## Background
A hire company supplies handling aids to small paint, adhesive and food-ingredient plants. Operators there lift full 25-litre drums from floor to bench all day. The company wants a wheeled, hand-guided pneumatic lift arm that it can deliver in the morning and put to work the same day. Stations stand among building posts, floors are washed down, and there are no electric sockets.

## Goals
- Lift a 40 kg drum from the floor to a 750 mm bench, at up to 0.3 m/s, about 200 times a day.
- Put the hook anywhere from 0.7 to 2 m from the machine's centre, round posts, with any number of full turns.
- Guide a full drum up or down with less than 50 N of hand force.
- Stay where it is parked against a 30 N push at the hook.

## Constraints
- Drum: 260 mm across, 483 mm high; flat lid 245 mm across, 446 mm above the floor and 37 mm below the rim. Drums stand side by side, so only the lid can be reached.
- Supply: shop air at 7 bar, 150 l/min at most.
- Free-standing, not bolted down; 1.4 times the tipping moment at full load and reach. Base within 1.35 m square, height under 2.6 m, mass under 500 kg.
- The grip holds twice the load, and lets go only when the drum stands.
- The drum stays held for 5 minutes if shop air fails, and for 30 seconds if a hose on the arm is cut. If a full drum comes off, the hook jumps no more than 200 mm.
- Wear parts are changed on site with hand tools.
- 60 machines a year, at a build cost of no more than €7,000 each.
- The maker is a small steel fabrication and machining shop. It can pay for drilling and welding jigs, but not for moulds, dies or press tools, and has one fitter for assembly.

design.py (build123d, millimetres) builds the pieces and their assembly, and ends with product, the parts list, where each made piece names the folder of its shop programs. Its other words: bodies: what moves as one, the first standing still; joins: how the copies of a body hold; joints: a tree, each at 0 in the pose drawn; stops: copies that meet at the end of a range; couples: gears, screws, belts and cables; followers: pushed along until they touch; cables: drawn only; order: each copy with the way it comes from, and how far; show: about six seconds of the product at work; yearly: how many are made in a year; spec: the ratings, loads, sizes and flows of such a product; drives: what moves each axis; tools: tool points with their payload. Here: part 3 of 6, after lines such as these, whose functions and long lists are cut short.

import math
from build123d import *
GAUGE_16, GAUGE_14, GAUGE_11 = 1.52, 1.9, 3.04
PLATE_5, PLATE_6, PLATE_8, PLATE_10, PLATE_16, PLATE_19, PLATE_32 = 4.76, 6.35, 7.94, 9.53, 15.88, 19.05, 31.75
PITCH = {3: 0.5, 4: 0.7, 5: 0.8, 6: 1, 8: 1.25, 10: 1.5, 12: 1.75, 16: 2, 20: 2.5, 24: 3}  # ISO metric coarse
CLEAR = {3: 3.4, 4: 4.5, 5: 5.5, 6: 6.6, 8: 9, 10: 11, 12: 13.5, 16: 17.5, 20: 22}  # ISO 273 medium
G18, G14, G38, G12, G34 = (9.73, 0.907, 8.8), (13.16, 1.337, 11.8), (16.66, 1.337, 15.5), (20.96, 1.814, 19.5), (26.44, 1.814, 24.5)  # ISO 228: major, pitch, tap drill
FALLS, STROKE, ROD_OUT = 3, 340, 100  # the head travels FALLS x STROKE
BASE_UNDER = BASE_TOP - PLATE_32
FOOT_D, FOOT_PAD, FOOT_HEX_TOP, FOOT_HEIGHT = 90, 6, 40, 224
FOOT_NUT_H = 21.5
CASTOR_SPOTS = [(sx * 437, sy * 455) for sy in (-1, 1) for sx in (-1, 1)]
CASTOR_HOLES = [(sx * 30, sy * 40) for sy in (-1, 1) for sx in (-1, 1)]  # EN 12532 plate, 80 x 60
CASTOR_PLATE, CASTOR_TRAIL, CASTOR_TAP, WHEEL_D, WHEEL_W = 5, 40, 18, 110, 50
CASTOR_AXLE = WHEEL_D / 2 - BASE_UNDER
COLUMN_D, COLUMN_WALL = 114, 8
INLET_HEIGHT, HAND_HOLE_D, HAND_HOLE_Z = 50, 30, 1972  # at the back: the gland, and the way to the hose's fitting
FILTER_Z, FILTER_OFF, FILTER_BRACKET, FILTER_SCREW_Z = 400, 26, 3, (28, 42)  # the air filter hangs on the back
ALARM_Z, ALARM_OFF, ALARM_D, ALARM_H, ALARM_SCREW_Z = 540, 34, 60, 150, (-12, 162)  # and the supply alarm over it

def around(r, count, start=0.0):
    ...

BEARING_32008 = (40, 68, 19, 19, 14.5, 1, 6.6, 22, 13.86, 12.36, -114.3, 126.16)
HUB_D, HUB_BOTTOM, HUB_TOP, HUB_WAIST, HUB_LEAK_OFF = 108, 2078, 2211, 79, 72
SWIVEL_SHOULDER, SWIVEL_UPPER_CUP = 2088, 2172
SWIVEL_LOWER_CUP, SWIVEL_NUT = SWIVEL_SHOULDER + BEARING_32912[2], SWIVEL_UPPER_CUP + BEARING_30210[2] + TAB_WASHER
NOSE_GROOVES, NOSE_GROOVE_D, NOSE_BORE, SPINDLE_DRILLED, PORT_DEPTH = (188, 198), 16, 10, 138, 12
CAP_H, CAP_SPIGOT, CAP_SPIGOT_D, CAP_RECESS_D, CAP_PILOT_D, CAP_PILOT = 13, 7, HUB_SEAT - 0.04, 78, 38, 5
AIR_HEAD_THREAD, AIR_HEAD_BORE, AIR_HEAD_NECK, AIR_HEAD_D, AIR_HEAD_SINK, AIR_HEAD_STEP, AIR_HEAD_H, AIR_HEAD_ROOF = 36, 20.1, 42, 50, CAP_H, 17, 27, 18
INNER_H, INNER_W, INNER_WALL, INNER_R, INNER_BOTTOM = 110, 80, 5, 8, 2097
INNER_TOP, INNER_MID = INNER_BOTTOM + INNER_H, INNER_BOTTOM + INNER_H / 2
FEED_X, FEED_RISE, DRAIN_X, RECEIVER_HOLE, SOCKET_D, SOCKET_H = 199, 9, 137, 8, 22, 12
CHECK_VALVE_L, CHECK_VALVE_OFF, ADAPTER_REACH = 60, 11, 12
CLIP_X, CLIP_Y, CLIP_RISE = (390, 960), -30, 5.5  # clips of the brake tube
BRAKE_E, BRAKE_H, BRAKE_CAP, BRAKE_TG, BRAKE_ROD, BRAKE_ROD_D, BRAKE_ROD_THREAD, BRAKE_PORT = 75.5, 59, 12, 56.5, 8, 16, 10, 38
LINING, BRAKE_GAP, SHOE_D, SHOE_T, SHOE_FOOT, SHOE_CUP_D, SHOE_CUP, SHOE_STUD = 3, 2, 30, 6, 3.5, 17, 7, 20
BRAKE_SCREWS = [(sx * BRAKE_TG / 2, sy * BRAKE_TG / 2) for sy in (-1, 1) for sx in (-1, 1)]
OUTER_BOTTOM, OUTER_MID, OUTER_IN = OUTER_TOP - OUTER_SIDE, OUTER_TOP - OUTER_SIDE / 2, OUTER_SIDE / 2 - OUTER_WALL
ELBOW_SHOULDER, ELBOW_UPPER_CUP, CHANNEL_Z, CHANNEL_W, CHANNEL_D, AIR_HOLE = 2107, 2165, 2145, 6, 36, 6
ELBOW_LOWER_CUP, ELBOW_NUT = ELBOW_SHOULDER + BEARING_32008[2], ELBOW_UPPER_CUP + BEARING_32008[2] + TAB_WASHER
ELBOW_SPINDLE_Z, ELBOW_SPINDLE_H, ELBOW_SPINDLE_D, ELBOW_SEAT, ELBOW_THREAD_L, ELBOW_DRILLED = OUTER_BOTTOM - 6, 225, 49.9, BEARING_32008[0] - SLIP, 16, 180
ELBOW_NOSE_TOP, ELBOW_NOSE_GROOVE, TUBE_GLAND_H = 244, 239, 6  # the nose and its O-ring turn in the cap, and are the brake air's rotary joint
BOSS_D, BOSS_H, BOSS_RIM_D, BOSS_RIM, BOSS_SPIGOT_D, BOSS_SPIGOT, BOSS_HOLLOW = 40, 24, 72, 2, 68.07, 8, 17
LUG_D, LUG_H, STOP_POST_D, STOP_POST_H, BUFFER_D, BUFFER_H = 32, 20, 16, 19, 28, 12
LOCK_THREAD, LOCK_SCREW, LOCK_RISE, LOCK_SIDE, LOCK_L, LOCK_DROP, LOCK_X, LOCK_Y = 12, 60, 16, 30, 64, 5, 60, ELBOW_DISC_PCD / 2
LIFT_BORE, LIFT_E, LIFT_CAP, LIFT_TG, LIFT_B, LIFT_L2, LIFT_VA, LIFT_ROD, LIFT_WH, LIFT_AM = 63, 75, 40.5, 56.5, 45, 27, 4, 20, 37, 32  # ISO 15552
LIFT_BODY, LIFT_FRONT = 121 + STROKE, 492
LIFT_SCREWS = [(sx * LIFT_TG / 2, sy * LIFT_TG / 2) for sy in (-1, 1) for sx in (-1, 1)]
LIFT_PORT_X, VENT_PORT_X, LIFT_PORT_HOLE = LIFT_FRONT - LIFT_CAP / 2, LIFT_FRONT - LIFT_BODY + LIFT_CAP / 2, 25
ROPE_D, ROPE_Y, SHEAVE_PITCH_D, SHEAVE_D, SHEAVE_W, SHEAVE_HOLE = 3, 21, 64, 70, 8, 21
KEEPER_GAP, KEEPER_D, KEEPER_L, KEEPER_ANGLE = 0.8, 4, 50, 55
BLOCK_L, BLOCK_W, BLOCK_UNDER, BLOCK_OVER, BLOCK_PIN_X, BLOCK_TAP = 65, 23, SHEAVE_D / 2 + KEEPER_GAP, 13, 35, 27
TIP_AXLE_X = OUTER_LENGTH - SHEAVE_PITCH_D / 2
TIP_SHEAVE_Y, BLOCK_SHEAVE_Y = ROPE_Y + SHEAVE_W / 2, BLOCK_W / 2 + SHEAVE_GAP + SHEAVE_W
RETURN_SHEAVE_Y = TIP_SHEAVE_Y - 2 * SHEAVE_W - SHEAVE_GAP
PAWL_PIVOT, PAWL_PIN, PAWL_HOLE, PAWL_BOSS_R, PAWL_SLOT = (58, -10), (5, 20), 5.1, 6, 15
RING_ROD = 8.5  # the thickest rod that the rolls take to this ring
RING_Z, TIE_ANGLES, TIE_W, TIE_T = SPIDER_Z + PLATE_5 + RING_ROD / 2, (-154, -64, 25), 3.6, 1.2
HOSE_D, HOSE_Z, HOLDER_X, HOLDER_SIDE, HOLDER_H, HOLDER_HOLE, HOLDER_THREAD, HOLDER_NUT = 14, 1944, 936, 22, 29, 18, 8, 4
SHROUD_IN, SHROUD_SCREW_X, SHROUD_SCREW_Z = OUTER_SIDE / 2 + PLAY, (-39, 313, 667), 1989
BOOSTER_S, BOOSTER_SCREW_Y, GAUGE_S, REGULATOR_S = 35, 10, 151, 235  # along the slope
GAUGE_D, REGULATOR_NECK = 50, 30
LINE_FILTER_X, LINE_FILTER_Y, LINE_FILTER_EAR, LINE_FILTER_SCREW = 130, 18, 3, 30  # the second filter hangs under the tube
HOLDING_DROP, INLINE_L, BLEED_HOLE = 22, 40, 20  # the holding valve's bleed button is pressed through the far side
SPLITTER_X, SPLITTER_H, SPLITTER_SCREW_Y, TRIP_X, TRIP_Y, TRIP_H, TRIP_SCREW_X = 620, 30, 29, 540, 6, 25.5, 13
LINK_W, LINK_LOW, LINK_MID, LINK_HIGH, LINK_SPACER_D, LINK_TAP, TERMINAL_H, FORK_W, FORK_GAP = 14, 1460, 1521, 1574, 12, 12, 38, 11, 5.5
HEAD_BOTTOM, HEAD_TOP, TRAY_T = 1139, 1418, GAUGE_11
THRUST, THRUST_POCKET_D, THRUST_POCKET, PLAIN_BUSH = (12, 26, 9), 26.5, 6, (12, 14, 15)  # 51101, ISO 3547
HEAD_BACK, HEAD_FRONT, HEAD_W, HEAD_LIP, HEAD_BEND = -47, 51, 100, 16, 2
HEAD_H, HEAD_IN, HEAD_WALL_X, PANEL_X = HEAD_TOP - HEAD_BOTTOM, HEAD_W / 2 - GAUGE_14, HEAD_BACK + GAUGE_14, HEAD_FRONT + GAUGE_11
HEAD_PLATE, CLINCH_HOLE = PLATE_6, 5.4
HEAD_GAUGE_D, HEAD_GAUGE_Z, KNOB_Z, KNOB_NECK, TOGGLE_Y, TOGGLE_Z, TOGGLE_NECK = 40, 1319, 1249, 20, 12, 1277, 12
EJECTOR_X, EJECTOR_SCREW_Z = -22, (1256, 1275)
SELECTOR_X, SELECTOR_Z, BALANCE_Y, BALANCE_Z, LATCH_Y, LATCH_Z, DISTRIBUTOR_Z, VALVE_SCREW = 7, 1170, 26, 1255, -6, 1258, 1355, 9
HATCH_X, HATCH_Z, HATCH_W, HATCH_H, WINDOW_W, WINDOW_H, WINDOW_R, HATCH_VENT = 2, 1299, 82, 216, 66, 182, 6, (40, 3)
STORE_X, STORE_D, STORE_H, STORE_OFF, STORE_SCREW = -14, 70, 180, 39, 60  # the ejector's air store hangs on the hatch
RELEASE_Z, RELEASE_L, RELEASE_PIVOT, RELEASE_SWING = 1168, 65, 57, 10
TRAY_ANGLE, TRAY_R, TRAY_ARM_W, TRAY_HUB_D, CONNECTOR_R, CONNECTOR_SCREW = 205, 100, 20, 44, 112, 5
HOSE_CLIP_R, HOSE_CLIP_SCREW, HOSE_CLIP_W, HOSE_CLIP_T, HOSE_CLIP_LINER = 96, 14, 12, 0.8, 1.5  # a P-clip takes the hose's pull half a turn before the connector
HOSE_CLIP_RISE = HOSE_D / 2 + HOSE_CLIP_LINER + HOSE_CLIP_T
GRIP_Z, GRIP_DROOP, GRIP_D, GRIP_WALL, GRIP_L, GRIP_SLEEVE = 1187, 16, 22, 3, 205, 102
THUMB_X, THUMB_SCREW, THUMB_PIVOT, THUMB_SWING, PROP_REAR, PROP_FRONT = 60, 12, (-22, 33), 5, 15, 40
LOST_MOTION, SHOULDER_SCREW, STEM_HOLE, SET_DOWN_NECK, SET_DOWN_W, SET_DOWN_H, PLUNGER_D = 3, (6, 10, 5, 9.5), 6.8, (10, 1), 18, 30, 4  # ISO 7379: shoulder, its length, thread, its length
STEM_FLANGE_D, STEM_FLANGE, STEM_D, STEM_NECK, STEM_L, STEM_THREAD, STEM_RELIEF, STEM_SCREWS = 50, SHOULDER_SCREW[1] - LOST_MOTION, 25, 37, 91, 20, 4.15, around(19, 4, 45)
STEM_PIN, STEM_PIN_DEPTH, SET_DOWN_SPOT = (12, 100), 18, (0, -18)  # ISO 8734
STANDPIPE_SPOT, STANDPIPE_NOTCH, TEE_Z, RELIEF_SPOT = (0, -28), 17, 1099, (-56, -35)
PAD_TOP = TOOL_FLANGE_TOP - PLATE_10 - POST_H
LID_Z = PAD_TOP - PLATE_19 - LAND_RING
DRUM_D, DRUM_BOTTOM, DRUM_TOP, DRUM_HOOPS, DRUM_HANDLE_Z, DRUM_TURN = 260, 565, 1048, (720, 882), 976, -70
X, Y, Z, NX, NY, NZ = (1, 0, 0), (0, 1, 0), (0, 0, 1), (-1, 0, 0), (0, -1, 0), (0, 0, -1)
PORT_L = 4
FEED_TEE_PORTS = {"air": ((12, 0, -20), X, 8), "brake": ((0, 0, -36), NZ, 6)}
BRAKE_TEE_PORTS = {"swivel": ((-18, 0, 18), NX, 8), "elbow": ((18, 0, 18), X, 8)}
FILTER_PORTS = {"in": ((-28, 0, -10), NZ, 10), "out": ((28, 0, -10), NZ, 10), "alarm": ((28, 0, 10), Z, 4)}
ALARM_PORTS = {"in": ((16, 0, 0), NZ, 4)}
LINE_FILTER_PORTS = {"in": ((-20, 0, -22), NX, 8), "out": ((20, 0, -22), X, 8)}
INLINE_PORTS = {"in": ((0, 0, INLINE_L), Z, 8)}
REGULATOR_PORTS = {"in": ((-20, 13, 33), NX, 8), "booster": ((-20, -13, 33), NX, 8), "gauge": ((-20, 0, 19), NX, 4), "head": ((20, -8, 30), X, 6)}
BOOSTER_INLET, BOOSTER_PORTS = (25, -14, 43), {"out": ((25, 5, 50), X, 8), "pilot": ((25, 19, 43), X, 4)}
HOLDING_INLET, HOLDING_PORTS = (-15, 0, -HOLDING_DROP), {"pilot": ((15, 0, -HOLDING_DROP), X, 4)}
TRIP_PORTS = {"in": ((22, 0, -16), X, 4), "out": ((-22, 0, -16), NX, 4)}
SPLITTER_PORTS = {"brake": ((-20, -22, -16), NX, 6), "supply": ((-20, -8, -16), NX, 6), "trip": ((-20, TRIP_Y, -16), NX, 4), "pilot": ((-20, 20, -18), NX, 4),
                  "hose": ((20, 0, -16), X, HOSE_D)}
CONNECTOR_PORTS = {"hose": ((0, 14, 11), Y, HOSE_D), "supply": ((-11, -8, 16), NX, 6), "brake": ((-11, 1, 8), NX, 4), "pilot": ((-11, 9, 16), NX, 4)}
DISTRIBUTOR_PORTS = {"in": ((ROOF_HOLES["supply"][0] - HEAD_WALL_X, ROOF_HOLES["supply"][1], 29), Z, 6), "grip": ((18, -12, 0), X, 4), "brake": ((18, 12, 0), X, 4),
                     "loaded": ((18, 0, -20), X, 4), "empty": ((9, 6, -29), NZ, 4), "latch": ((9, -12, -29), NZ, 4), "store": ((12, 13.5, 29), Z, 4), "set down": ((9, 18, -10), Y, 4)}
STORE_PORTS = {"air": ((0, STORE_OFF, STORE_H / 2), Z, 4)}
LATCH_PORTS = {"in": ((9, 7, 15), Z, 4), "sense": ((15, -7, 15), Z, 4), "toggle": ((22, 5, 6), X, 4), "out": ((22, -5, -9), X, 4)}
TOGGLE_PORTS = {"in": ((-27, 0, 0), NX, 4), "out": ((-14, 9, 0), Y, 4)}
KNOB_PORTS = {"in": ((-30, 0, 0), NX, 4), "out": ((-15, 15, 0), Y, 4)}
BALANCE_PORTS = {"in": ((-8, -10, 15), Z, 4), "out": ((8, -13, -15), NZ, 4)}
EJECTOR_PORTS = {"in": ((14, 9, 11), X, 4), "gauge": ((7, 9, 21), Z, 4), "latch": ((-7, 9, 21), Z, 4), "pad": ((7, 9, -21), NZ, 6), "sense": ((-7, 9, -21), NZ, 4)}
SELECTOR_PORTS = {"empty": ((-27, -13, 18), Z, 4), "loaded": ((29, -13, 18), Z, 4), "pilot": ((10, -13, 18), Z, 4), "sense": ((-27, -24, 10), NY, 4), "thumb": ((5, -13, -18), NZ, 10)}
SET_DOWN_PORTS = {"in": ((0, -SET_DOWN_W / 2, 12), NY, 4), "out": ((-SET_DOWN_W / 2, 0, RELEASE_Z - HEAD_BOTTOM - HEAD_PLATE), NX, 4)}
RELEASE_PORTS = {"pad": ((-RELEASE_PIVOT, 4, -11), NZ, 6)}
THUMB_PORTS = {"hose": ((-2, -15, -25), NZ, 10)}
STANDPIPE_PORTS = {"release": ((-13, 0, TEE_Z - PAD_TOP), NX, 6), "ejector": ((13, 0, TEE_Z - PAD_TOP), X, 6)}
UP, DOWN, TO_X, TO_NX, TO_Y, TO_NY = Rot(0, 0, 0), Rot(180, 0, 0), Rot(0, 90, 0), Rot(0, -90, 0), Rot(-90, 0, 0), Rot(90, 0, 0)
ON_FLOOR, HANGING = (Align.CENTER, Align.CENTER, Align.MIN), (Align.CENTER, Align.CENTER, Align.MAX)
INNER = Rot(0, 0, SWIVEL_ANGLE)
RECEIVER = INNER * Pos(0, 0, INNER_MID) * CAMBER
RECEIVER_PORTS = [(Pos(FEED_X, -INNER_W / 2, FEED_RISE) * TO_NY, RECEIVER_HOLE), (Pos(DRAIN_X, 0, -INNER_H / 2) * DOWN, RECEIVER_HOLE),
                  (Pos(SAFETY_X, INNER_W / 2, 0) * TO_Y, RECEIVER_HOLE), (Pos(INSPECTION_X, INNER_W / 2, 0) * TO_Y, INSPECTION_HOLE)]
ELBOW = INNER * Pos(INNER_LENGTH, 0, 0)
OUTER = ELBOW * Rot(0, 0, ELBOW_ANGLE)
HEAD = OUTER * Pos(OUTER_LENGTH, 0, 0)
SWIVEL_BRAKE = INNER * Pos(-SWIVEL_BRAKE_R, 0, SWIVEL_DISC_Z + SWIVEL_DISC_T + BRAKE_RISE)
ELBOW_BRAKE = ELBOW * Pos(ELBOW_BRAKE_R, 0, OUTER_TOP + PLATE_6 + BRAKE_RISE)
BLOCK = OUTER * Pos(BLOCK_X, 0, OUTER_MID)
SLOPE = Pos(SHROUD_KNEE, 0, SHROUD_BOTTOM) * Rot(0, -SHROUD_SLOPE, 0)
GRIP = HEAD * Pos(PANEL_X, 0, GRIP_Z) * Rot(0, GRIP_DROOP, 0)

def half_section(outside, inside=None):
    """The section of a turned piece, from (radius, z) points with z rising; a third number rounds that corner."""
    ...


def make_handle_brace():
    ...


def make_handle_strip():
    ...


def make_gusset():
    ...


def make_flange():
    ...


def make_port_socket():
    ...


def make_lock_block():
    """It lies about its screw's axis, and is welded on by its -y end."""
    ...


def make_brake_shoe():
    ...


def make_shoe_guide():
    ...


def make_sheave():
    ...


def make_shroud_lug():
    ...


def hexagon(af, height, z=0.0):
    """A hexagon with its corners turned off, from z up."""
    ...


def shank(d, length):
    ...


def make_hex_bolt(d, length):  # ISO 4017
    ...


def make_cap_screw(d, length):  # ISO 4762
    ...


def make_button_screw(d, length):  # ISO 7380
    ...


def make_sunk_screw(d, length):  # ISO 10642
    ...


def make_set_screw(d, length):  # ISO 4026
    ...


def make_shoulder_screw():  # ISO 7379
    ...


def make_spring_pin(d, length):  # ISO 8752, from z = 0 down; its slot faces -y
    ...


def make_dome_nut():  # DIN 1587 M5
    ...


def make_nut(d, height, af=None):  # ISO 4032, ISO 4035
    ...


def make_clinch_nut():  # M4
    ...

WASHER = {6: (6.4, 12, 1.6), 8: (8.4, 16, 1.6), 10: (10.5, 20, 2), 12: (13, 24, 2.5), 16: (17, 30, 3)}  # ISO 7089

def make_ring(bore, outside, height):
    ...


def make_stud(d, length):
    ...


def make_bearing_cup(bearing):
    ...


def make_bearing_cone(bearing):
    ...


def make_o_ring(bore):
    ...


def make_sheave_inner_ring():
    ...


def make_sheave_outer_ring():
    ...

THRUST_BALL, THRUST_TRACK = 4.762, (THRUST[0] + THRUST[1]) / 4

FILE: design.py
def make_thrust_balls():
    with BuildPart() as balls:
        Cylinder(THRUST_TRACK + 0.58 * THRUST_BALL, 0.35 * THRUST_BALL)
        Hole(THRUST_TRACK - 0.58 * THRUST_BALL)
        with PolarLocations(THRUST_TRACK, 11):
            Sphere(THRUST_BALL / 2)
    return Pos(0, 0, THRUST[2] / 2) * balls.part


def make_grommet(hole, wall=HEAD_PLATE):
    r, lip = hole / 2, 1.5
    with BuildPart() as grommet:
        revolve(half_section([(r - 0.5, -lip), (r + 0.5, 0), (r, 0), (r, wall), (r + 2, wall), (r + 1, wall + lip)]), Axis.Z)
        Hole(r - 1.95)
    return grommet.part


def make_lock_screw():
    with BuildPart() as screw:
        revolve(half_section([*shank(LOCK_THREAD, LOCK_SCREW), (11, 0), (11, 10), (25, 15), (25, 28), (21, 32)]), Axis.Z)
        with PolarLocations(31, 5):  # the star's hollows
            Cylinder(9, 40, align=ON_FLOOR, mode=Mode.SUBTRACT)
    return screw.part


def make_buffer():
    return make_ring(STOP_POST_D - 0.6, BUFFER_D, BUFFER_H)


def make_blanking_plug():
    r = HAND_HOLE_D / 2
    with BuildPart() as plug:
        revolve(half_section([(r - 0.5, -11), (r + 0.3, -9), (r + 0.3, 0), (r + 3, 0), (r + 2, 2)], [(r - 3, -11), (r - 3, 0), (0, 0), (0, 2)]), Axis.Z)
    return plug.part


def make_cable_tie():
    """It goes round the tip ring's rod, at the origin, and the hose under it."""
    drop, small, big = RING_Z - HOSE_Z, RING_ROD / 2, HOSE_D / 2 + 0.5
    lean = math.degrees(math.asin((big - small) / drop))
    with BuildPart() as tie:
        with BuildSketch(Plane.XZ):
            for grow, mode in ((TIE_T, Mode.ADD), (0, Mode.SUBTRACT)):
                (a, b), (c, d) = around(small + grow, 1, lean)[0], around(big + grow, 1, lean)[0]
                with BuildLine():
                    ThreePointArc((a, b), (0, small + grow), (-a, b))
                    Line((-a, b), (-c, d - drop))
                    ThreePointArc((-c, d - drop), (0, -drop - big - grow), (c, d - drop))
                    Line((c, d - drop), (a, b))
                make_face(mode=mode)
        extrude(amount=TIE_W / 2, both=True)
        with Locations((0, 0, -drop - big - TIE_T / 2)):
            Box(6.4, 6.2, 4.6, align=HANGING)  # ratchet head
    return tie.part


def make_tube_clip():
    with BuildPart() as clip:
        with BuildSketch(Plane.YZ):
            with Locations((-2, 0)):
                Rectangle(18, 1, align=(Align.MIN, Align.MIN))
            with Locations((0, CLIP_RISE)):
                Circle(CLIP_RISE - 0.2)
                Circle(4.2, mode=Mode.SUBTRACT)
                Rectangle(6, 6, align=(Align.CENTER, Align.MIN), mode=Mode.SUBTRACT)
        extrude(amount=8, both=True)
    return clip.part


def make_hose_clip_band():
    """A closed P-clip: the hose runs along y over the origin, and the screw is at +x."""
    t, end = HOSE_CLIP_T, HOSE_CLIP_SCREW + HOSE_CLIP_W / 2
    loop, bend, upper = HOSE_CLIP_RISE - t / 2, 1.5 + t / 2, 1.5 * t + 0.2
    fall = math.degrees(math.asin((HOSE_CLIP_RISE - upper - bend) / (loop + bend)))
    knee = (loop + bend) * math.cos(math.radians(fall))
    with BuildPart() as band:
        with BuildLine(Plane.XZ):
            Line((end, t / 2), (0, t / 2))
            CenterArc((0, HOSE_CLIP_RISE), loop, -90, -270 - fall)
            CenterArc((knee, upper + bend), bend, 180 - fall, 90 + fall)
            Line((knee, upper), (end, upper))
        with BuildSketch(Plane((end, 0, t / 2), x_dir=Y, z_dir=NX)):
            Rectangle(HOSE_CLIP_W, t)
        sweep()
        with Locations((HOSE_CLIP_SCREW, 0)):
            Hole(5.3 / 2)
        fillet(band.edges().filter_by(Axis.Z).group_by(Axis.X)[-1], 0.4 * HOSE_CLIP_W)
    return band.part


def make_hose_clip_liner():
    t, lip = HOSE_CLIP_T, 0.8
    with BuildPart() as liner:
        with BuildSketch(Plane.YZ) as channel:  # it grips the band's edges
            with Locations((0, (t + HOSE_CLIP_LINER - lip) / 2)):
                Rectangle(HOSE_CLIP_W + 2.4, t + HOSE_CLIP_LINER + lip)
            with Locations((0, t / 2)):
                Rectangle(HOSE_CLIP_W + 0.1, t + 0.1, mode=Mode.SUBTRACT)
            with Locations((0, -0.5)):
                Rectangle(HOSE_CLIP_W - 4, 1.2, mode=Mode.SUBTRACT)
        extrude(amount=6.5)
        revolve(channel.sketch, axis=Axis((0, 0, HOSE_CLIP_RISE), Y), revolution_arc=292)
        split(bisect_by=Plane.XY)
    return liner.part


# ================================================================ bought: feet and castors
def make_foot():
    with BuildPart() as foot:
        revolve(half_section([(FOOT_D / 2, FOOT_PAD), (FOOT_D / 2, 13), (FOOT_D / 2 - 2, 15), (25, 18), (15, 30), (12, 30), (12, FOOT_HEIGHT - 2), (10, FOOT_HEIGHT)]), Axis.Z)
        add(hexagon(24.2, 10, FOOT_HEX_TOP - 10))
        with PolarLocations(34, 3, 100):
            Hole(4.5)
    return foot.part


def make_foot_pad():
    with BuildPart() as pad:
        Cylinder(FOOT_D / 2 - 0.5, FOOT_PAD, align=ON_FLOOR)
        fillet(pad.edges().group_by(Axis.Z)[0], 2)
    return pad.part


def make_castor_plate():
    with BuildPart() as plate:
        with BuildSketch():
            RectangleRounded(85, 100, 10)
        extrude(amount=-CASTOR_PLATE)
        with Locations(*CASTOR_HOLES):
            Hole(CLEAR[8] / 2)
        revolve(half_section([(14, -24), (14, -20.05), (8, -20.05), (8, -15), (34, -15), (34, -CASTOR_PLATE)]), Axis.Z)  # ball race and king pin
    return plate.part


def make_castor_fork():
    inside = WHEEL_W / 2 + 2
    with BuildPart() as fork:
        with BuildSketch(Plane.XY.offset(-20)):
            Circle(40)
            Rectangle(2 * inside + 8, 80, mode=Mode.INTERSECT)
            Circle(8.05, mode=Mode.SUBTRACT)
        extrude(amount=4.95)
        with BuildSketch(Plane.YZ.offset(inside), Plane.YZ.offset(-inside - 4)):
            Polygon((-25, -18), (-CASTOR_TRAIL - 13, CASTOR_AXLE + 5), (-CASTOR_TRAIL + 10, CASTOR_AXLE - 10), (25, -30), (25, -18), align=None)
            with Locations((-CASTOR_TRAIL, CASTOR_AXLE)):
                Circle(14.5)
        extrude(amount=4)
        with Locations(*[Pos(0, -CASTOR_TRAIL, CASTOR_AXLE) * turn for turn in (TO_X, TO_NX)]):  # axle bolt and nut
            Cylinder(6, inside + 13, align=ON_FLOOR)
            add(hexagon(18, 7.5, inside + 4))
    return fork.part


def make_castor_wheel():
    rim = WHEEL_W / 2
    with BuildPart() as wheel:
        Cylinder(WHEEL_D / 2, WHEEL_W)
        fillet(wheel.edges().filter_by(GeomType.CIRCLE), 8)
        for s in (1, -1):
            with BuildSketch(Plane.XZ):
                Polygon((18, s * rim), (21, s * 12), (37, s * 12), (40, s * rim), align=None)
            revolve(axis=Axis.Z, mode=Mode.SUBTRACT)
        Cylinder(12, WHEEL_W + 3.8)
        Hole(6.05)
    return wheel.part


# ================================================================ bought: cylinders
def make_lift_cylinder():
    with BuildPart() as body:
        with Locations((0, 0, -LIFT_CAP / 2), (0, 0, LIFT_CAP / 2 - LIFT_BODY)):
            Box(LIFT_E, LIFT_E, LIFT_CAP)
        fillet(body.edges().filter_by(Axis.Z), LIFT_E * 0.1)
        with BuildSketch(Plane.XY.offset(-LIFT_CAP)):
            RectangleRounded(LIFT_E - 3, LIFT_E - 3, LIFT_E * 0.12)
            with PolarLocations(LIFT_E / 2 - 1.5, 4):
                Rectangle(5, 5.2, mode=Mode.SUBTRACT)  # sensor slots
        extrude(amount=2 * LIFT_CAP - LIFT_BODY)
        Cylinder(LIFT_B / 2, LIFT_L2, align=ON_FLOOR)
        with Locations((0, 0, -LIFT_BODY)):
            Cylinder(LIFT_B / 2, LIFT_VA, align=HANGING)
        with Locations((0, 0, -LIFT_BODY / 2)):
            Hole(LIFT_BORE / 2, LIFT_BODY / 2 - LIFT_CAP)
        Hole(LIFT_ROD / 2 + 0.1, LIFT_CAP + 1)
        with Locations(*[(*p, z) for p in LIFT_SCREWS for z in (0, -LIFT_BODY)]):
            Hole(8 / 2, 16)
        for z, way in ((-LIFT_CAP / 2, -1), (LIFT_CAP / 2 - LIFT_BODY, 1)):
            with Locations(Pos(LIFT_E / 2, 0, z) * TO_X):
                Hole(G38[0] / 2, 10)
                Hole(4, 20)
            with Locations((20, 0, z + way * 10)):  # from the port into the bore
                Hole(3.5, 12)
    return body.part


def make_lift_rod():
    with BuildPart() as rod:
        with Locations((0, 0, LIFT_CAP - LIFT_BODY)):
            Cylinder(LIFT_BORE / 2 - 0.05, LIFT_BODY - 2 * LIFT_CAP - STROKE, align=ON_FLOOR)  # piston
            Cylinder(LIFT_ROD / 2, LIFT_BODY - LIFT_CAP + LIFT_WH, align=ON_FLOOR)
        with Locations(*[(s * 17, 0, LIFT_WH) for s in (-1, 1)]):
            Box(17, LIFT_ROD, 7, align=HANGING, mode=Mode.SUBTRACT)  # spanner flats
        with Locations((0, 0, LIFT_WH)):
            Cylinder(16 / 2, LIFT_AM, align=ON_FLOOR)
        chamfer(rod.edges().group_by(Axis.Z)[-1], 1)
    return rod.part


def make_breather():
    with BuildPart() as plug:
        revolve(half_section([*shank(G38[0], 9), (9.4, 0), (9.4, 16), (8, 16), (6.5, 32)]), Axis.Z)
        add(hexagon(19, 7, 9))
        Hole(4, 28)
    return plug.part


def make_brake_cylinder():
    with BuildPart() as body:
        with Locations((0, 0, 0), (0, 0, BRAKE_CAP - BRAKE_H)):
            Box(BRAKE_E, BRAKE_E, BRAKE_CAP, align=HANGING)
        chamfer(body.edges().filter_by(Axis.Z), 3)
        with BuildSketch(Plane.XY.offset(-BRAKE_CAP)):
            RectangleRounded(BRAKE_E - 5, BRAKE_E - 5, 8)
            with PolarLocations(BRAKE_E / 2 - 2.5, 4):
                with GridLocations(0, 38, 1, 2):
                    Rectangle(7, 5, mode=Mode.SUBTRACT)  # sensor slots
        extrude(amount=2 * BRAKE_CAP - BRAKE_H)
        with Locations((0, 0, -18.5)):
            Hole(LIFT_BORE / 2, 10.5)
        with Locations((0, 0, -BRAKE_H)):
            Hole(BRAKE_ROD_D / 2 + 0.05, 31)
        with Locations(*[(*p, z) for p in BRAKE_SCREWS for z in (0, -BRAKE_H)]):
            Hole(8 / 2, 16)
        with Locations(Pos(0, 2.5 - BRAKE_E / 2, -BRAKE_PORT) * TO_NY):
            Hole(G18[0] / 2, 8)
    return body.part


def make_brake_lining():
    with BuildPart() as lining:
        Cylinder(SHOE_D / 2, LINING, align=ON_FLOOR)
    return lining.part


def make_brake_rod():
    with BuildPart() as rod:
        with Locations((0, 0, -8)):
            Cylinder(LIFT_BORE / 2 - 0.05, 11, align=HANGING)  # piston
            Cylinder(BRAKE_ROD_D / 2, BRAKE_H + BRAKE_ROD - 8, align=HANGING)
        with Locations((0, 0, -BRAKE_H - BRAKE_ROD)):
            Hole(BRAKE_ROD_THREAD / 2, 16)
            with GridLocations(13 + 4, 0, 2, 1):
                Box(4, BRAKE_ROD_D, 6, align=ON_FLOOR, mode=Mode.SUBTRACT)  # spanner flats
    return rod.part


# ================================================================ bought: air fittings and valves
def sockets(ports):
    """The push-in sockets of a valve, and the holes that the tubes go into."""
    with BuildPart() as collars:
        for at, way, tube in ports.values():
            with Locations(Plane(at, z_dir=way)):
                Cylinder(tube / 2 + 2.2, 2 * PORT_L)
    with BuildPart() as holes:
        for at, way, tube in ports.values():
            with Locations(Plane(at, z_dir=way)):
                Cylinder(tube / 2 + 0.1, 2 * PORT_L + 2)
    return collars.part, holes.part


def with_ports(body, ports):
    collars, holes = sockets(ports)
    with BuildPart() as valve:
        add(body)
        add(collars)
        add(holes, mode=Mode.SUBTRACT)
    return valve.part


def block_valve(size, centre, ports, taps):
    """A box with its ports and its tapped fixing holes (place, way in, thread, depth)."""
    with BuildPart() as body:
        with Locations(centre):
            Box(*size)
        chamfer(body.edges(), 0.8)
        for at, way, d, depth in taps:
            with Locations(Plane(at, z_dir=way)):
                Hole(d / 2, depth)
    return with_ports(body.part, ports)


def make_elbow_fitting(thread, tube, height, reach):
    """A push-in elbow: its thread points down, and the tube leaves along +x."""
    with BuildPart() as fitting:
        revolve(half_section(shank(thread[0], 6)), Axis.Z)
        add(hexagon(round(thread[0]) + 3, 6))
        Cylinder(tube / 2 + 3, height + tube / 2 + 3, align=ON_FLOOR)
        fillet(fitting.edges().group_by(Axis.Z)[-1], 3)
        with Locations(Pos(0, 0, height) * TO_X):
            Cylinder(tube / 2 + 2.5, reach - 3, align=ON_FLOOR)
            Cylinder(tube / 2 + 1.5, reach, align=ON_FLOOR)
            Cylinder(tube / 2 + 0.1, reach, align=ON_FLOOR, mode=Mode.SUBTRACT)
        with Locations((0, 0, height + 2)):
            Cylinder(tube / 2 - 1.5, 2 * height, align=HANGING, mode=Mode.SUBTRACT)
    return fitting.part


MAIN_ELBOW, BRAKE_ELBOW, INLET_H = (G14, 10, 20, 30), (G18, 8, 16, 22), 24


def make_inlet_fitting():
    with BuildPart() as fitting:
        revolve(half_section([*shank(G38[0], 8), (8.5, 0), (8.5, INLET_H - 3), (7, INLET_H - 3), (7, INLET_H)], [(3.5, -8), (3.5, 4), (5.1, 4), (5.1, INLET_H)]), Axis.Z)
        add(hexagon(20, 6) - Cylinder(8, 20, mode=Mode.PRIVATE))
    return fitting.part

def make_gland():
    with BuildPart() as gland:
        revolve(half_section([*shank(16, 8), (7.6, 0), (7.6, 5.5), (10.6, 5.5), (10.6, 19), (7.6, 25)]), Axis.Z)
        add(hexagon(19, 3.5))
        Hole(5.05)
    return gland.part


def make_holder_sleeve():
    with BuildPart() as gland:
        revolve(half_section([*shank(HOLDER_HOLE, HOLDER_SIDE), (9.5, 0), (9.5, 6), (7.8, 15)]), Axis.Z)
        add(hexagon(20, 4))
        Hole(HOSE_D / 2 + 0.05)
    return gland.part


def make_shut_off_valve():
    with BuildPart() as valve:
        revolve(half_section([(8, 0), (8, 20), (14, 20), (14, 48), (9, 48), (9, 62), (6, 62), (6, 70), (4.7, 71), (4.7, 74), (6, 75), (6, 82)], [(5.1, 0), (5.1, 16), (3.7, 16), (3.7, 82)]), Axis.Z)
    return valve.part


def make_angle_adapter():
    with BuildPart() as adapter:
        Box(2 * ADAPTER_REACH, 18, CHECK_VALVE_OFF + 9, align=ON_FLOOR)
        chamfer(adapter.edges(), 1.5)
        for place, length in ((UP, 9), (Pos(-ADAPTER_REACH, 0, CHECK_VALVE_OFF) * TO_X, 9)):
            with Locations(place):
                Cylinder(G14[0] / 2, length, align=HANGING)
        with Locations((0, 0, CHECK_VALVE_OFF + 3.5)):
            Cylinder(3.5, 30, align=HANGING, mode=Mode.SUBTRACT)
        with Locations(Pos(0, 0, CHECK_VALVE_OFF) * TO_X):
            Cylinder(3.4, 30, align=HANGING, mode=Mode.SUBTRACT)
    return adapter.part


def make_check_valve():
    with BuildPart() as valve:
        Box(29, 29, CHECK_VALVE_L, align=ON_FLOOR)
        with Locations((0, 0, CHECK_VALVE_L)):
            Box(37, 37, 22, align=HANGING)
        chamfer(valve.edges().filter_by(Axis.Z), 4)
        Hole(3.5)
        with Locations((0, 0, 0), (0, 0, CHECK_VALVE_L)):
            Hole(G14[0] / 2, 11)
    return valve.part


def make_drain_cock():
    with BuildPart() as cock:
        revolve(half_section([*shank(G14[0], 8), (3, 0), (3, 6), (5, 6), (5, 12)]), Axis.Z)
        add(hexagon(15, 4))
    return cock.part


def make_safety_valve():
    with BuildPart() as valve:
        revolve(half_section([*shank(G14[0], 9), (7, 0), (7, 30), (2, 32), (2, 38)]), Axis.Z)
        add(hexagon(17, 8))
        with Locations(Pos(0, 0, 44) * TO_X):
            Torus(8, 0.8)  # the ring that vents the receiver by hand
    return valve.part


def make_tube_gland():
    with BuildPart() as gland:
        revolve(half_section(shank(G18[0], 7)), Axis.Z)
        add(hexagon(13, TUBE_GLAND_H))
        Hole(3.05)
    return gland.part


def make_brake_tee():
    with BuildPart() as tee:
        revolve(half_section([*shank(G18[0], 7), (5.5, 0), (5.5, 18)]), Axis.Z)
        add(hexagon(13, 6))
        with Locations(Pos(0, 0, 18) * TO_X):
            Cylinder(6.8, 36)
            Hole(2.5)
        Hole(3.05, 16)
    return with_ports(tee.part, BRAKE_TEE_PORTS)


def make_feed_tee():
    with BuildPart() as tee:
        Cylinder(G12[0] / 2, 9, align=ON_FLOOR)
        with Locations(Rot(0, 0, 30)):
            add(hexagon(24, 36, -36))
        Hole(7, 28)
        Hole(3.1)
        with Locations(Pos(0, 0, -20) * TO_X):
            Cylinder(3, 12, align=ON_FLOOR, mode=Mode.SUBTRACT)
    return with_ports(tee.part, FEED_TEE_PORTS)


def threads_of(taps):
    return [{"male": False, "d": d, "pitch": PITCH[d], "from": at, "to": tuple(Vector(at) + Vector(way) * depth)} for at, way, d, depth in taps]


BOOSTER_STUDS, BOOSTER_STUD_L = [(0, s * BOOSTER_SCREW_Y) for s in (-1, 1)], 6.5
STORE_TAPS = [((0, 0, s * STORE_SCREW), Y, 4, 8) for s in (-1, 1)]
CONNECTOR_TAPS = [((s * CONNECTOR_SCREW, 0, 0), Z, 3, 7) for s in (-1, 1)]
DISTRIBUTOR_TAPS = [((0, s * VALVE_SCREW, 0), X, 4, 8) for s in (-1, 1)]
LATCH_TAPS = [((0, 0, s * VALVE_SCREW), X, 4, 8) for s in (-1, 1)]
BALANCE_TAPS = [((0, 0, s * VALVE_SCREW), NY, 4, 8) for s in (-1, 1)]
SELECTOR_TAPS = [((s * VALVE_SCREW, 0, 0), NY, 4, 8) for s in (-1, 1)]
EJECTOR_Z = sum(EJECTOR_SCREW_Z) / 2 + 0.5
EJECTOR_TAPS = [((0, 0, z - EJECTOR_Z), Y, 4, 8) for z in EJECTOR_SCREW_Z]
RELEASE_TAPS = [((0, s * VALVE_SCREW, 0), NX, 4, 8) for s in (-1, 1)]
THUMB_TAPS = [((s * THUMB_SCREW, 0, 0), NY, 5, 10) for s in (-1, 1)]


def column_bracket(off, low, high, screws):
    """A strip, hollowed to the column, which lies off behind the origin."""
    with BuildPart() as bracket:
        with Locations((0, -off - 1, low)):
            Box(16, FILTER_BRACKET + 1, high - low, align=(Align.CENTER, Align.MIN, Align.MIN))
        with Locations((0, -off - COLUMN_D / 2, 0)):
            Hole(COLUMN_D / 2)
        with Locations(*[Pos(0, 0, z) * TO_Y for z in screws]):
            Hole(CLEAR[5] / 2)
    return bracket.part


def make_filter():
    with BuildPart() as body:
        add(column_bracket(FILTER_OFF, -18, FILTER_SCREW_Z[1] + 8, FILTER_SCREW_Z))
        Box(40, 2 * (FILTER_OFF - FILTER_BRACKET), 36)
        Box(72, 16, 20)  # the push-in elbow and tee
        revolve(half_section([(4, -96), (4, -86), (12, -86), (17, -78), (17, -18)]), Axis.Z)  # bowl and drain
    return with_ports(body.part, FILTER_PORTS)


def make_supply_alarm():
    with BuildPart() as body:
        add(column_bracket(ALARM_OFF, ALARM_SCREW_Z[0] - 8, ALARM_SCREW_Z[1] + 8, ALARM_SCREW_Z))
        Box(44, 2 * (ALARM_OFF - FILTER_BRACKET), 24, align=ON_FLOOR)  # valve
        revolve(half_section([(ALARM_D / 2, 24), (ALARM_D / 2, ALARM_H, 12)]), Axis.Z)  # bottle
        with Locations((-12, 14, 0)):
            Cylinder(6, 30, align=HANGING)  # whistle
    return with_ports(body.part, ALARM_PORTS)


def make_line_filter():
    with BuildPart() as body:
        add(block_valve((40, 36, 32), (0, 0, -16), LINE_FILTER_PORTS, []))
        Box(2 * LINE_FILTER_SCREW + 14, 16, LINE_FILTER_EAR, align=HANGING)
        with GridLocations(2 * LINE_FILTER_SCREW, 0, 2, 1):
            Hole(CLEAR[5] / 2, 2 * LINE_FILTER_EAR)
        revolve(half_section([(4, -100), (4, -90), (11, -90), (16, -82), (16, -32)]), Axis.Z)  # bowl and drain
    return body.part


def make_inline_valve():
    """The flow fuse and the priority valve have the same body."""
    with BuildPart() as body:
        revolve(half_section([*shank(G14[0], 8), (8.5, 0), (8.5, INLINE_L)]), Axis.Z)
        add(hexagon(19, 12, 14))
        Hole(3)
    return with_ports(body.part, INLINE_PORTS)


def make_booster():
    with BuildPart() as body:
        add(block_valve((50, 50, 58), (0, 0, 29), BOOSTER_PORTS, [(BOOSTER_INLET, NX, G14[0], 10)]))
        with Locations(*BOOSTER_STUDS):
            add(make_stud(5, BOOSTER_STUD_L))
    return body.part


def make_main_regulator():
    with BuildPart() as body:
        add(block_valve((40, 40, 42), (0, 0, 21), REGULATOR_PORTS, []))
        revolve(half_section([(9, -27), (12, -24), (12, -15), (5, -15), (5, -9), (REGULATOR_NECK / 2, -9), (REGULATOR_NECK / 2, 0)]), Axis.Z)  # neck and knob
    return body.part


def make_regulator_flange():
    with BuildPart() as flange:
        with BuildSketch():
            RectangleRounded(46, 46, 4)
        extrude(amount=GAUGE_16)
        Hole(REGULATOR_NECK / 2 + 0.25)
    return flange.part


def make_holding_valve():
    with BuildPart() as body:
        add(block_valve((30, 26, 24), (0, 0, -HOLDING_DROP), HOLDING_PORTS, [(HOLDING_INLET, X, G14[0], 10)]))
        revolve(half_section([(11, -10), (11, 0), (G38[0] / 2, 0), (G38[0] / 2, 8)]), Axis.Z)
        Hole(3.5, 9)
        with Locations(Pos(0, 0, -HOLDING_DROP) * TO_Y):  # the bleed button
            Cylinder(7, 32, align=ON_FLOOR)
            Cylinder(5, 42, align=ON_FLOOR)
    return body.part


def make_trip_valve():
    with BuildPart() as body:
        add(block_valve((44, 16, TRIP_H), (0, 0, -TRIP_H / 2), TRIP_PORTS, []))
        with Locations((0, 0, -TRIP_H)):
            Cylinder(4, 6, align=HANGING)  # setting screw
        with GridLocations(2 * TRIP_SCREW_X, 0, 2, 1):
            Hole(CLEAR[4] / 2)
    return body.part


def make_splitter():
    with BuildPart() as body:
        add(block_valve((40, 72, SPLITTER_H), (0, 0, -SPLITTER_H / 2), SPLITTER_PORTS, []))
        with GridLocations(0, 2 * SPLITTER_SCREW_Y, 1, 2):
            Hole(CLEAR[5] / 2)
    return body.part


def gauge_ports(d):
    return {"in": ((6, 0, 33), X, 4)} if d == GAUGE_D else {"in": ((0, 0, 28), Z, 4)}


def make_gauge(d):
    """A panel gauge: the bezel lies under z = 0, and the threaded case goes through the panel."""
    with BuildPart() as case:
        revolve(half_section([(d / 2 + 2, -4), (d / 2 + 3, -3), (d / 2 + 3, 0), (d / 2, 0), (d / 2, 26), (d / 2 - 2, 28)], [(d / 2 - 1, -4), (d / 2 - 1, -1), (0, -1), (0, 28)]), Axis.Z)
        if d == GAUGE_D:
            with Locations((0, 0, 28)):
                Box(12, 10, 10, align=ON_FLOOR)
    return with_ports(case.part, gauge_ports(d))


def make_dial(d):
    with BuildPart() as dial:
        with Locations((0, 0, -1)):
            Cylinder(d / 2 - 1.05, 1, align=HANGING)
        with BuildSketch(Plane.XY.offset(-2)):
            with PolarLocations(0.38 * d, 11, 45, 270, endpoint=True):
                Rectangle(0.1 * d, 0.6)
        extrude(amount=0.3, mode=Mode.SUBTRACT)
        with BuildSketch(Plane.XY.offset(-2)):
            Circle(2)
            Polygon((0, -1), (0, 1), (-0.3 * d, 0), align=None)
        extrude(amount=-0.6)
    return dial.part


def make_coil_connector():
    return block_valve((22, 28, 22), (0, 0, 11), CONNECTOR_PORTS, CONNECTOR_TAPS)


def make_distributor():
    return block_valve((18, 36, 58), (9, 0, 0), DISTRIBUTOR_PORTS, DISTRIBUTOR_TAPS)


def make_air_store():
    with BuildPart() as store:
        with Locations((0, STORE_OFF, 0)):
            Cylinder(STORE_D / 2, STORE_H)
        fillet(store.edges().filter_by(GeomType.CIRCLE), 16)
        for at, way, d, depth in STORE_TAPS:
            with Locations(Plane(at, z_dir=way)):
                Cylinder(8, depth + 4, align=ON_FLOOR)
                Hole(d / 2, depth)
    return with_ports(store.part, STORE_PORTS)


def make_set_down_valve():
    with BuildPart() as body:
        add(block_valve((SET_DOWN_W, SET_DOWN_W, SET_DOWN_H), (0, 0, SET_DOWN_H / 2), SET_DOWN_PORTS, []))
        revolve(half_section(shank(SET_DOWN_NECK[0], HEAD_PLATE - 0.5)), Axis.Z)
        Cylinder(PLUNGER_D / 2 + 0.05, HEAD_PLATE, align=HANGING, mode=Mode.SUBTRACT)
        Cylinder(PLUNGER_D / 2 + 1.05, 5 + LOST_MOTION, align=ON_FLOOR, mode=Mode.SUBTRACT)
    return body.part


def make_set_down_plunger():
    tip = -HEAD_PLATE - LOST_MOTION
    with BuildPart() as plunger:
        revolve(half_section([(PLUNGER_D / 2, tip, 1), (PLUNGER_D / 2, 0), (PLUNGER_D / 2 + 1, 0), (PLUNGER_D / 2 + 1, 5)]), Axis.Z)
    return plunger.part


def make_grip_latch():
    return block_valve((22, 24, 30), (11, 0, 0), LATCH_PORTS, LATCH_TAPS)


def make_toggle_valve():
    with BuildPart() as body:
        add(block_valve((27, 18, 16), (-13.5, 0, 0), TOGGLE_PORTS, []))
        with Locations(TO_X):
            Cylinder(TOGGLE_NECK / 2, 9, align=ON_FLOOR)
        with Locations(Pos(7, 0, 0) * Rot(0, 75, 0)):
            Cone(1.6, 2.4, 13, align=ON_FLOOR)
    return body.part


def make_load_regulator():
    with BuildPart() as body:
        add(block_valve((30, 30, 30), (-15, 0, 0), KNOB_PORTS, []))
        with BuildSketch():
            Polygon((0, 0), (22, 0), (22, 8), (20.5, 9.5), (12, 9.5), (12, 4), (9, 4), (9, KNOB_NECK / 2), (0, KNOB_NECK / 2), align=None)
        revolve(axis=Axis.X)
    return body.part


def make_balance_regulator():
    with BuildPart() as body:
        add(block_valve((30, 24, 30), (0, -12, 0), BALANCE_PORTS, BALANCE_TAPS))
        with Locations(TO_Y):  # the slotted setting screw, flush in the back wall
            Cylinder(3, GAUGE_14, align=ON_FLOOR)
        with Locations((0, GAUGE_14, 0)):
            Box(6, 2.4, 1, mode=Mode.SUBTRACT)
    return body.part


def make_selector():
    return block_valve((72, 24, 36), (0, -12, 0), SELECTOR_PORTS, SELECTOR_TAPS)


def make_ejector():
    return block_valve((28, 18, 42), (0, 9, 0), EJECTOR_PORTS, EJECTOR_TAPS)


LEVER_Y, LEVER_T, LEVER_EYE = -15.5, 3, (9, -66)


def make_release_valve():
    with BuildPart() as body:
        add(block_valve((RELEASE_L, 27, 22), (-RELEASE_L / 2, 0, 0), RELEASE_PORTS, RELEASE_TAPS))
        with Locations(TO_X):
            Hole(2.1, 8)  # the pilot that unlocks it
        with Locations(Pos(-RELEASE_PIVOT, 0, 0) * TO_Y):
            Hole(4.05)
    return body.part


def make_release_lever():
    with BuildPart() as lever:
        with BuildSketch(Plane.XZ.offset(-LEVER_Y - LEVER_T / 2)):
            Polygon((8, 10), (-8, 10), (-8, -40), (LEVER_EYE[0] - 5, LEVER_EYE[1] - 2), (LEVER_EYE[0] + 5, LEVER_EYE[1] + 2), (8, -40), align=None)
            with Locations(LEVER_EYE):
                Circle(6)
                Circle(CLEAR[4] / 2, mode=Mode.SUBTRACT)
        extrude(amount=LEVER_T)
        with Locations(TO_Y):
            Cylinder(4, -2 * LEVER_Y)
        with Locations(Pos(0, 13.6, 0) * TO_Y):
            Cylinder(6, 2, align=ON_FLOOR)
        with Locations(Pos(0, LEVER_Y, -32) * TO_Y):
            Cylinder(1.5, LEVER_T + 1.6)  # rivet
    return lever.part


CHAIN_WIRE, CHAIN_PITCH, CHAIN_W, CHAIN_LEANS = 3, 15.6, 11, (0, 15, 45, 85, 90)  # DIN 5685
CHAIN_Y, CHAIN_HANG, CHAIN_TURN = -24.4, 1.8, -12


def make_chain():
    r, side = (CHAIN_W - CHAIN_WIRE) / 2, (16 + 2 * CHAIN_WIRE - CHAIN_W) / 2
    with BuildPart() as link:
        with BuildLine(Plane.XZ):
            Line((-r, 0), (-r, side))
            ThreePointArc((-r, side), (0, side + r), (r, side))
            Line((r, side), (r, -side))
            ThreePointArc((r, -side), (0, -side - r), (-r, -side))
            Line((-r, -side), (-r, 0))
        with BuildSketch():
            with Locations((-r, 0)):
                Circle(CHAIN_WIRE / 2)
        sweep()
    links, at = [], Vector()
    for k, lean in enumerate(CHAIN_LEANS):
        way = Vector(0, 0, -1).rotate(Axis.Y, -lean)
        links.append(Pos(at + way * CHAIN_PITCH / 2) * Rot(0, -lean, 0) * Rot(0, 0, 90 * (k % 2)) * link.part.solid())
        at += way * (CHAIN_PITCH - 1)
    return Part(links)


def make_thumb_valve():
    with BuildPart() as body:
        add(block_valve((58, 32, 54), (0, -16, 2), THUMB_PORTS, THUMB_TAPS))
        with Locations(Pos(-29, -20, -6) * TO_NX):
            Cylinder(13, 21, align=ON_FLOOR)  # spring cap
        with Locations(*[(THUMB_PIVOT[0], y, 29) for y in (-27, -5)]):
            Box(9, 4, 8, align=ON_FLOOR)
        with Locations(Pos(THUMB_PIVOT[0], 0, THUMB_PIVOT[1]) * TO_Y):
            Hole(1.55)
    return body.part


def make_thumb_lever():
    reach = 50
    with BuildPart() as lever:
        with Locations(Pos(0, -16, 0) * TO_Y):
            Cylinder(1.5, 28)
        with Locations((-3, -16, 0)):
            Box(reach + 3, 17.8, 3.4, align=(Align.MIN, Align.CENTER, Align.CENTER))
        with Locations((reach + 6, -8, 0)):
            Box(14, 34, 3.4)
    return lever.part


def make_grip():
    end, bore = GRIP_L - GRIP_SLEEVE, GRIP_D / 2 - 0.3
    with BuildPart() as grip:
        with BuildSketch(Plane.XZ):
            with BuildLine():
                Spline((13, 0), (14.5, 20), (14, 45), (16, 80), (16.5, end))
                RadiusArc((16.5, end), (11.5, end + 5), -5)
                Polyline((11.5, end + 5), (0, end + 5), (0, end), (bore, end), (bore, 0), (13, 0))
            make_face()
        revolve(axis=Axis.Z)
    return grip.part


def make_standpipe():
    with BuildPart() as pipe:
        revolve(half_section([*shank(G18[0], 8), (5, 0), (5, TEE_Z - PAD_TOP)]), Axis.Z)
        add(hexagon(14, 24))
        with Locations(Pos(0, 0, TEE_Z - PAD_TOP) * TO_X):
            Cylinder(5.6, 26)
            Hole(2)
        Hole(2.5, TEE_Z - PAD_TOP)
    return with_ports(pipe.part, STANDPIPE_PORTS)


def make_relief_valve():
    with BuildPart() as valve:
        revolve(half_section([*shank(G18[0], 7), (7, 0), (7, 5), (31, 5), (31, 11), (24, 15)]), Axis.Z)
    return valve.part


def make_rope_terminal():
    with BuildPart() as terminal:
        with BuildSketch(Plane.XZ):
            with Locations((0, 2)):
                RectangleRounded(12, 18, 3)
        extrude(amount=FORK_W / 2, both=True)
        with Locations((0, 0, 8)):
            Box(20, FORK_GAP, 20, align=HANGING, mode=Mode.SUBTRACT)
        revolve(half_section([(3, 11), (3, 18), (4.5, 18), (4.5, TERMINAL_H - 8), (3, TERMINAL_H)]), Axis.Z)  # adjusting stud and cone sleeve
        for z, height in ((15, 3), (TERMINAL_H - 14, 5)):  # lock nut and cone nut
            add(hexagon(10, height, z))
        with Locations(TO_Y):
            Hole(6.2 / 2)
        with Locations((0, 0, TERMINAL_H)):
            Hole(ROPE_D / 2 + 0.05, 15)
    return terminal.part


def make_rope_stop():
    return make_ring(ROPE_D + 0.1, 8, 10)


def make_drum():
    r, h, lid = DRUM_D / 2, DRUM_TOP - DRUM_BOTTOM, LID_Z - DRUM_BOTTOM
    with BuildPart() as drum:
        Cylinder(r, h - 20, align=ON_FLOOR)
        with Locations((0, 0, h - 20)):
            Cylinder(r - 3, 17, align=ON_FLOOR)
        for z, big, small in [(3, r - 0.5, 3), *((z - DRUM_BOTTOM, r - 1.5, 6) for z in DRUM_HOOPS), (h - 26, r - 2, 3.5), (h - 3, r - 4, 3)]:
            with Locations((0, 0, z)):
                Torus(big, small)
        with Locations((0, 0, lid)):
            Cylinder(r - 7.5, h, align=ON_FLOOR, mode=Mode.SUBTRACT)
        with Locations((0, 0, 10)):
            Cylinder(r - 4, 20, align=HANGING, mode=Mode.SUBTRACT)
        with Locations((0, 0, 10.8)):
            Cylinder(r - 0.8, lid - 10.8 - 5, align=ON_FLOOR, mode=Mode.SUBTRACT)
        with BuildPart(mode=Mode.PRIVATE) as handle:
            with BuildLine(Plane.YZ.offset(r + 3.5)):
                FilletPolyline((0, 0), (22, 0), (58, -24), (-58, -24), (-22, 0), (-1, 0), radius=4)
            with BuildSketch(Plane.XZ):
                with Locations((r + 3.5, 0)):
                    Circle(2.2)
            sweep()
            with BuildSketch(Plane.YZ.offset(r - 0.7)):
                RectangleRounded(42, 40, 5)
            extrude(amount=1.7)
            with Locations(Pos(r + 3.4, 0, 0) * TO_Y):
                Cylinder(3.8, 38)
            with Locations(*[Pos(r + 1, y, z) for y in (-14, 0, 14) for z in (-15, 15)]):  # spot welds
                Sphere(1.6)
        with Locations(*[Rot(0, 0, a) * Pos(0, 0, DRUM_HANDLE_Z - DRUM_BOTTOM) for a in (0, 180)]):
            add(handle.part)
    return drum.part


# ================================================================ assembly
BRAKES = (SWIVEL_BRAKE, ELBOW_BRAKE)
LOCKS = [INNER * Pos(LOCK_X, LOCK_Y, INNER_BOTTOM - LOCK_DROP), ELBOW * Pos(0, LOCK_Y, INNER_BOTTOM - LOCK_DROP)]
CASTORS = [Pos(*p, BASE_UNDER) for p in CASTOR_SPOTS]
AIR_HEAD = INNER * Pos(0, 0, HUB_TOP + CAP_H)
TOP_ELBOW = AIR_HEAD * Pos(0, 0, AIR_HEAD_H) * Rot(0, 0, -25)
FEED, DRAIN, SAFETY, INSPECTION = (RECEIVER * place for place, _ in RECEIVER_PORTS)
CHECK_VALVE = FEED * Pos(-ADAPTER_REACH, 0, SOCKET_H + CHECK_VALVE_OFF) * TO_NX
FEED_ELBOW = CHECK_VALVE * Pos(0, 0, CHECK_VALVE_L) * Rot(0, 0, 90)
BRAKE_ELBOWS = [b * Pos(0, 2.5 - BRAKE_E / 2, -BRAKE_PORT) * TO_NY * Rot(0, 0, a) for b, a in zip(BRAKES, (112, 90))]
BRAKE_TEE = ELBOW * Pos(0, 0, INNER_TOP + BOSS_H)
SHOES = [b * Pos(0, 0, -BRAKE_H - BRAKE_ROD) * DOWN for b in BRAKES]
SHOE_GUIDES = [b * Pos(0, 0, -BRAKE_H - PLATE_10) for b in BRAKES]
LIFT = OUTER * Pos(LIFT_FRONT, 0, OUTER_MID) * TO_X
TIP_AXLE_AT, BLOCK_PIN_AT = OUTER * Pos(TIP_AXLE_X, 0, OUTER_MID), BLOCK * Pos(BLOCK_PIN_X, 0, 0)
PAWL_AT = BLOCK * Pos(PAWL_PIVOT[0], 0, PAWL_PIVOT[1])
KEEPERS = [BLOCK_PIN_AT * Rot(0, KEEPER_ANGLE - 90, 0), *(TIP_AXLE_AT * Rot(0, 90 + s * KEEPER_ANGLE, 0) for s in (-1, 1))]  # z points from the sheaves' axis to the pin
SIDES = (TO_NY, TO_Y)
SHEAVES = [axle * s * Pos(0, 0, y) * turn for axle, y, turn in ((BLOCK_PIN_AT, BLOCK_SHEAVE_Y, DOWN), (TIP_AXLE_AT, RETURN_SHEAVE_Y, UP), (TIP_AXLE_AT, TIP_SHEAVE_Y, DOWN)) for s in SIDES]
ELBOW_SPINDLE_AT = OUTER * Pos(0, 0, ELBOW_SPINDLE_Z)
FEED_TEE = ELBOW_SPINDLE_AT * Rot(0, 0, 60)
FILTER, TRIP_VALVE = Pos(0, COLUMN_D / 2 + FILTER_OFF, FILTER_Z), OUTER * Pos(TRIP_X, TRIP_Y, OUTER_BOTTOM)
ALARM, LINE_FILTER = Pos(0, COLUMN_D / 2 + ALARM_OFF, ALARM_Z), OUTER * Pos(LINE_FILTER_X, LINE_FILTER_Y, OUTER_BOTTOM)
BOOSTER, REGULATOR, BELLY_GAUGE = OUTER * SLOPE * Pos(BOOSTER_S, 0, GAUGE_16), OUTER * SLOPE * Pos(REGULATOR_S, 0, GAUGE_16), OUTER * SLOPE * Pos(GAUGE_S, 0, 0)
HOLDING_VALVE, SPLITTER = OUTER * Pos(LIFT_PORT_X, 0, OUTER_MID - LIFT_E / 2), OUTER * Pos(SPLITTER_X, 0, OUTER_BOTTOM)
FUSE, PRIORITY_VALVE = HOLDING_VALVE * Pos(HOLDING_INLET) * TO_NX, BOOSTER * Pos(BOOSTER_INLET) * TO_X
NEAR_SIDE = OUTER * Pos(0, -SHROUD_IN - GAUGE_16, 0) * TO_NY
TRAY = HEAD * Pos(0, 0, HEAD_TOP) * Rot(0, 0, TRAY_ANGLE)
CONNECTOR = TRAY * Pos(CONNECTOR_R, 0, TRAY_T)
HOSE_CLIP, STORE = TRAY * Pos(-HOSE_CLIP_R, 0, TRAY_T), HEAD * Pos(STORE_X, HEAD_W / 2 + GAUGE_14, HATCH_Z)
SET_DOWN_VALVE, STEM_AT = HEAD * Pos(*SET_DOWN_SPOT, HEAD_BOTTOM + HEAD_PLATE), HEAD * Pos(0, 0, HEAD_BOTTOM - LOST_MOTION)
DISTRIBUTOR, EJECTOR = HEAD * Pos(HEAD_WALL_X, 0, DISTRIBUTOR_Z), HEAD * Pos(EJECTOR_X, -HEAD_IN, EJECTOR_Z)
BALANCE, SELECTOR = HEAD * Pos(HEAD_WALL_X, BALANCE_Y, BALANCE_Z) * Rot(0, 0, 90), HEAD * Pos(SELECTOR_X, HEAD_IN, SELECTOR_Z)
LATCH, HEAD_SHAFT_AT = HEAD * Pos(HEAD_WALL_X, LATCH_Y, LATCH_Z), HEAD * Pos(0, 0, HEAD_TOP + TRAY_T)
GRIP_TOGGLE, BRAKE_TOGGLE = HEAD * Pos(HEAD_FRONT, -TOGGLE_Y, TOGGLE_Z) * DOWN, HEAD * Pos(HEAD_FRONT, TOGGLE_Y, TOGGLE_Z)
KNOB, HEAD_GAUGE = HEAD * Pos(HEAD_FRONT, 0, KNOB_Z), HEAD * Pos(PANEL_X, 0, HEAD_GAUGE_Z) * TO_NX
RELEASE = HEAD * Pos(HEAD_BACK, 0, RELEASE_Z)
RELEASE_LEVER, THUMB = RELEASE * Pos(-RELEASE_PIVOT, 0, 0), GRIP * Pos(THUMB_X, -GRIP_D / 2, 0)
THUMB_LEVER = THUMB * Pos(THUMB_PIVOT[0], 0, THUMB_PIVOT[1])
CHAIN_BOLT = RELEASE_LEVER * Pos(LEVER_EYE[0], LEVER_Y + LEVER_T / 2, LEVER_EYE[1]) * TO_Y
STANDPIPE = HEAD * Pos(*STANDPIPE_SPOT, PAD_TOP)
SHUT_OFF = Pos(-960, -110, 14) * Rot(0, 0, 215) * TO_X


def outside_screws(valve, taps, wall):
    """Where the heads of a valve's fixing screws bear, a wall away from it."""
    return [valve * Plane(Vector(at) - Vector(way) * wall, z_dir=-Vector(way)).location for at, way, _, _ in taps]


if __name__ == "__main__":
    foot, foot_pad, foot_nut = make_foot(), make_foot_pad(), make_nut(24, FOOT_NUT_H)
    castor_plate, castor_fork, castor_wheel = make_castor_plate(), make_castor_fork(), make_castor_wheel()
    castor_bolt, handle_bolt, column_bolt, flange_bolt = make_hex_bolt(8, 20), make_cap_screw(10, 30), make_hex_bolt(16, 45), make_hex_bolt(12, 55)

    washer_6, washer_8, washer_10, washer_12, washer_16 = (make_ring(*WASHER[d]) for d in (6, 8, 10, 12, 16))
    flange_nut, dome_nut, shoulder_screw, keeper = make_nut(12, 10.8), make_dome_nut(), make_shoulder_screw(), make_spring_pin(KEEPER_D, KEEPER_L)
    brace, strip, gusset, flange, socket = make_handle_brace(), make_handle_strip(), make_gusset(), make_flange(), make_port_socket()
    elbow_cup, elbow_cone, shroud_lug, cable_tie = make_bearing_cup(BEARING_32008), make_bearing_cone(BEARING_32008), make_shroud_lug(), make_cable_tie()
    lower_bearing, upper_bearing, elbow_bearings = Pos(0, 0, SWIVEL_LOWER_CUP) * DOWN, Pos(0, 0, SWIVEL_UPPER_CUP), (ELBOW * Pos(0, 0, ELBOW_LOWER_CUP) * DOWN, ELBOW * Pos(0, 0, ELBOW_UPPER_CUP))
    nose_ring, elbow_ring, clip, clinch_nut = make_o_ring(NOSE_GROOVE_D), make_o_ring(CHANNEL_D), make_tube_clip(), make_clinch_nut()
    brake_cylinder, brake_rod, shoe, lining = make_brake_cylinder(), make_brake_rod(), make_brake_shoe(), make_brake_lining()
    shoe_guide, shoe_stud, inline_valve = make_shoe_guide(), make_set_screw(BRAKE_ROD_THREAD, SHOE_STUD), make_inline_valve()
    lock_block, lock_screw = make_lock_block(), make_lock_screw()
    main_elbow, brake_elbow = make_elbow_fitting(*MAIN_ELBOW), make_elbow_fitting(*BRAKE_ELBOW)
    cap_4x16, cap_4x30, cap_5x8, cap_5x10, cap_5x30 = (make_cap_screw(*s) for s in ((4, 16), (4, 30), (5, 8), (5, 10), (5, 30)))
    cap_6x50, cap_8x20, cap_8x25 = (make_cap_screw(*s) for s in ((6, 50), (8, 20), (8, 25)))
    button_3x8, button_4x8, button_5x8, button_6x16, button_8x12, button_8x20 = (make_button_screw(*s) for s in ((3, 8), (4, 8), (5, 8), (6, 16), (8, 12), (8, 20)))
    sunk_3x10, sunk_5x12, cap_5x35, stem_nut = make_sunk_screw(3, 10), make_sunk_screw(5, 12), make_cap_screw(5, 35), make_nut(STEM_THREAD, 18)
    sheave, inner_ring, outer_ring = make_sheave(), make_sheave_inner_ring(), make_sheave_outer_ring()
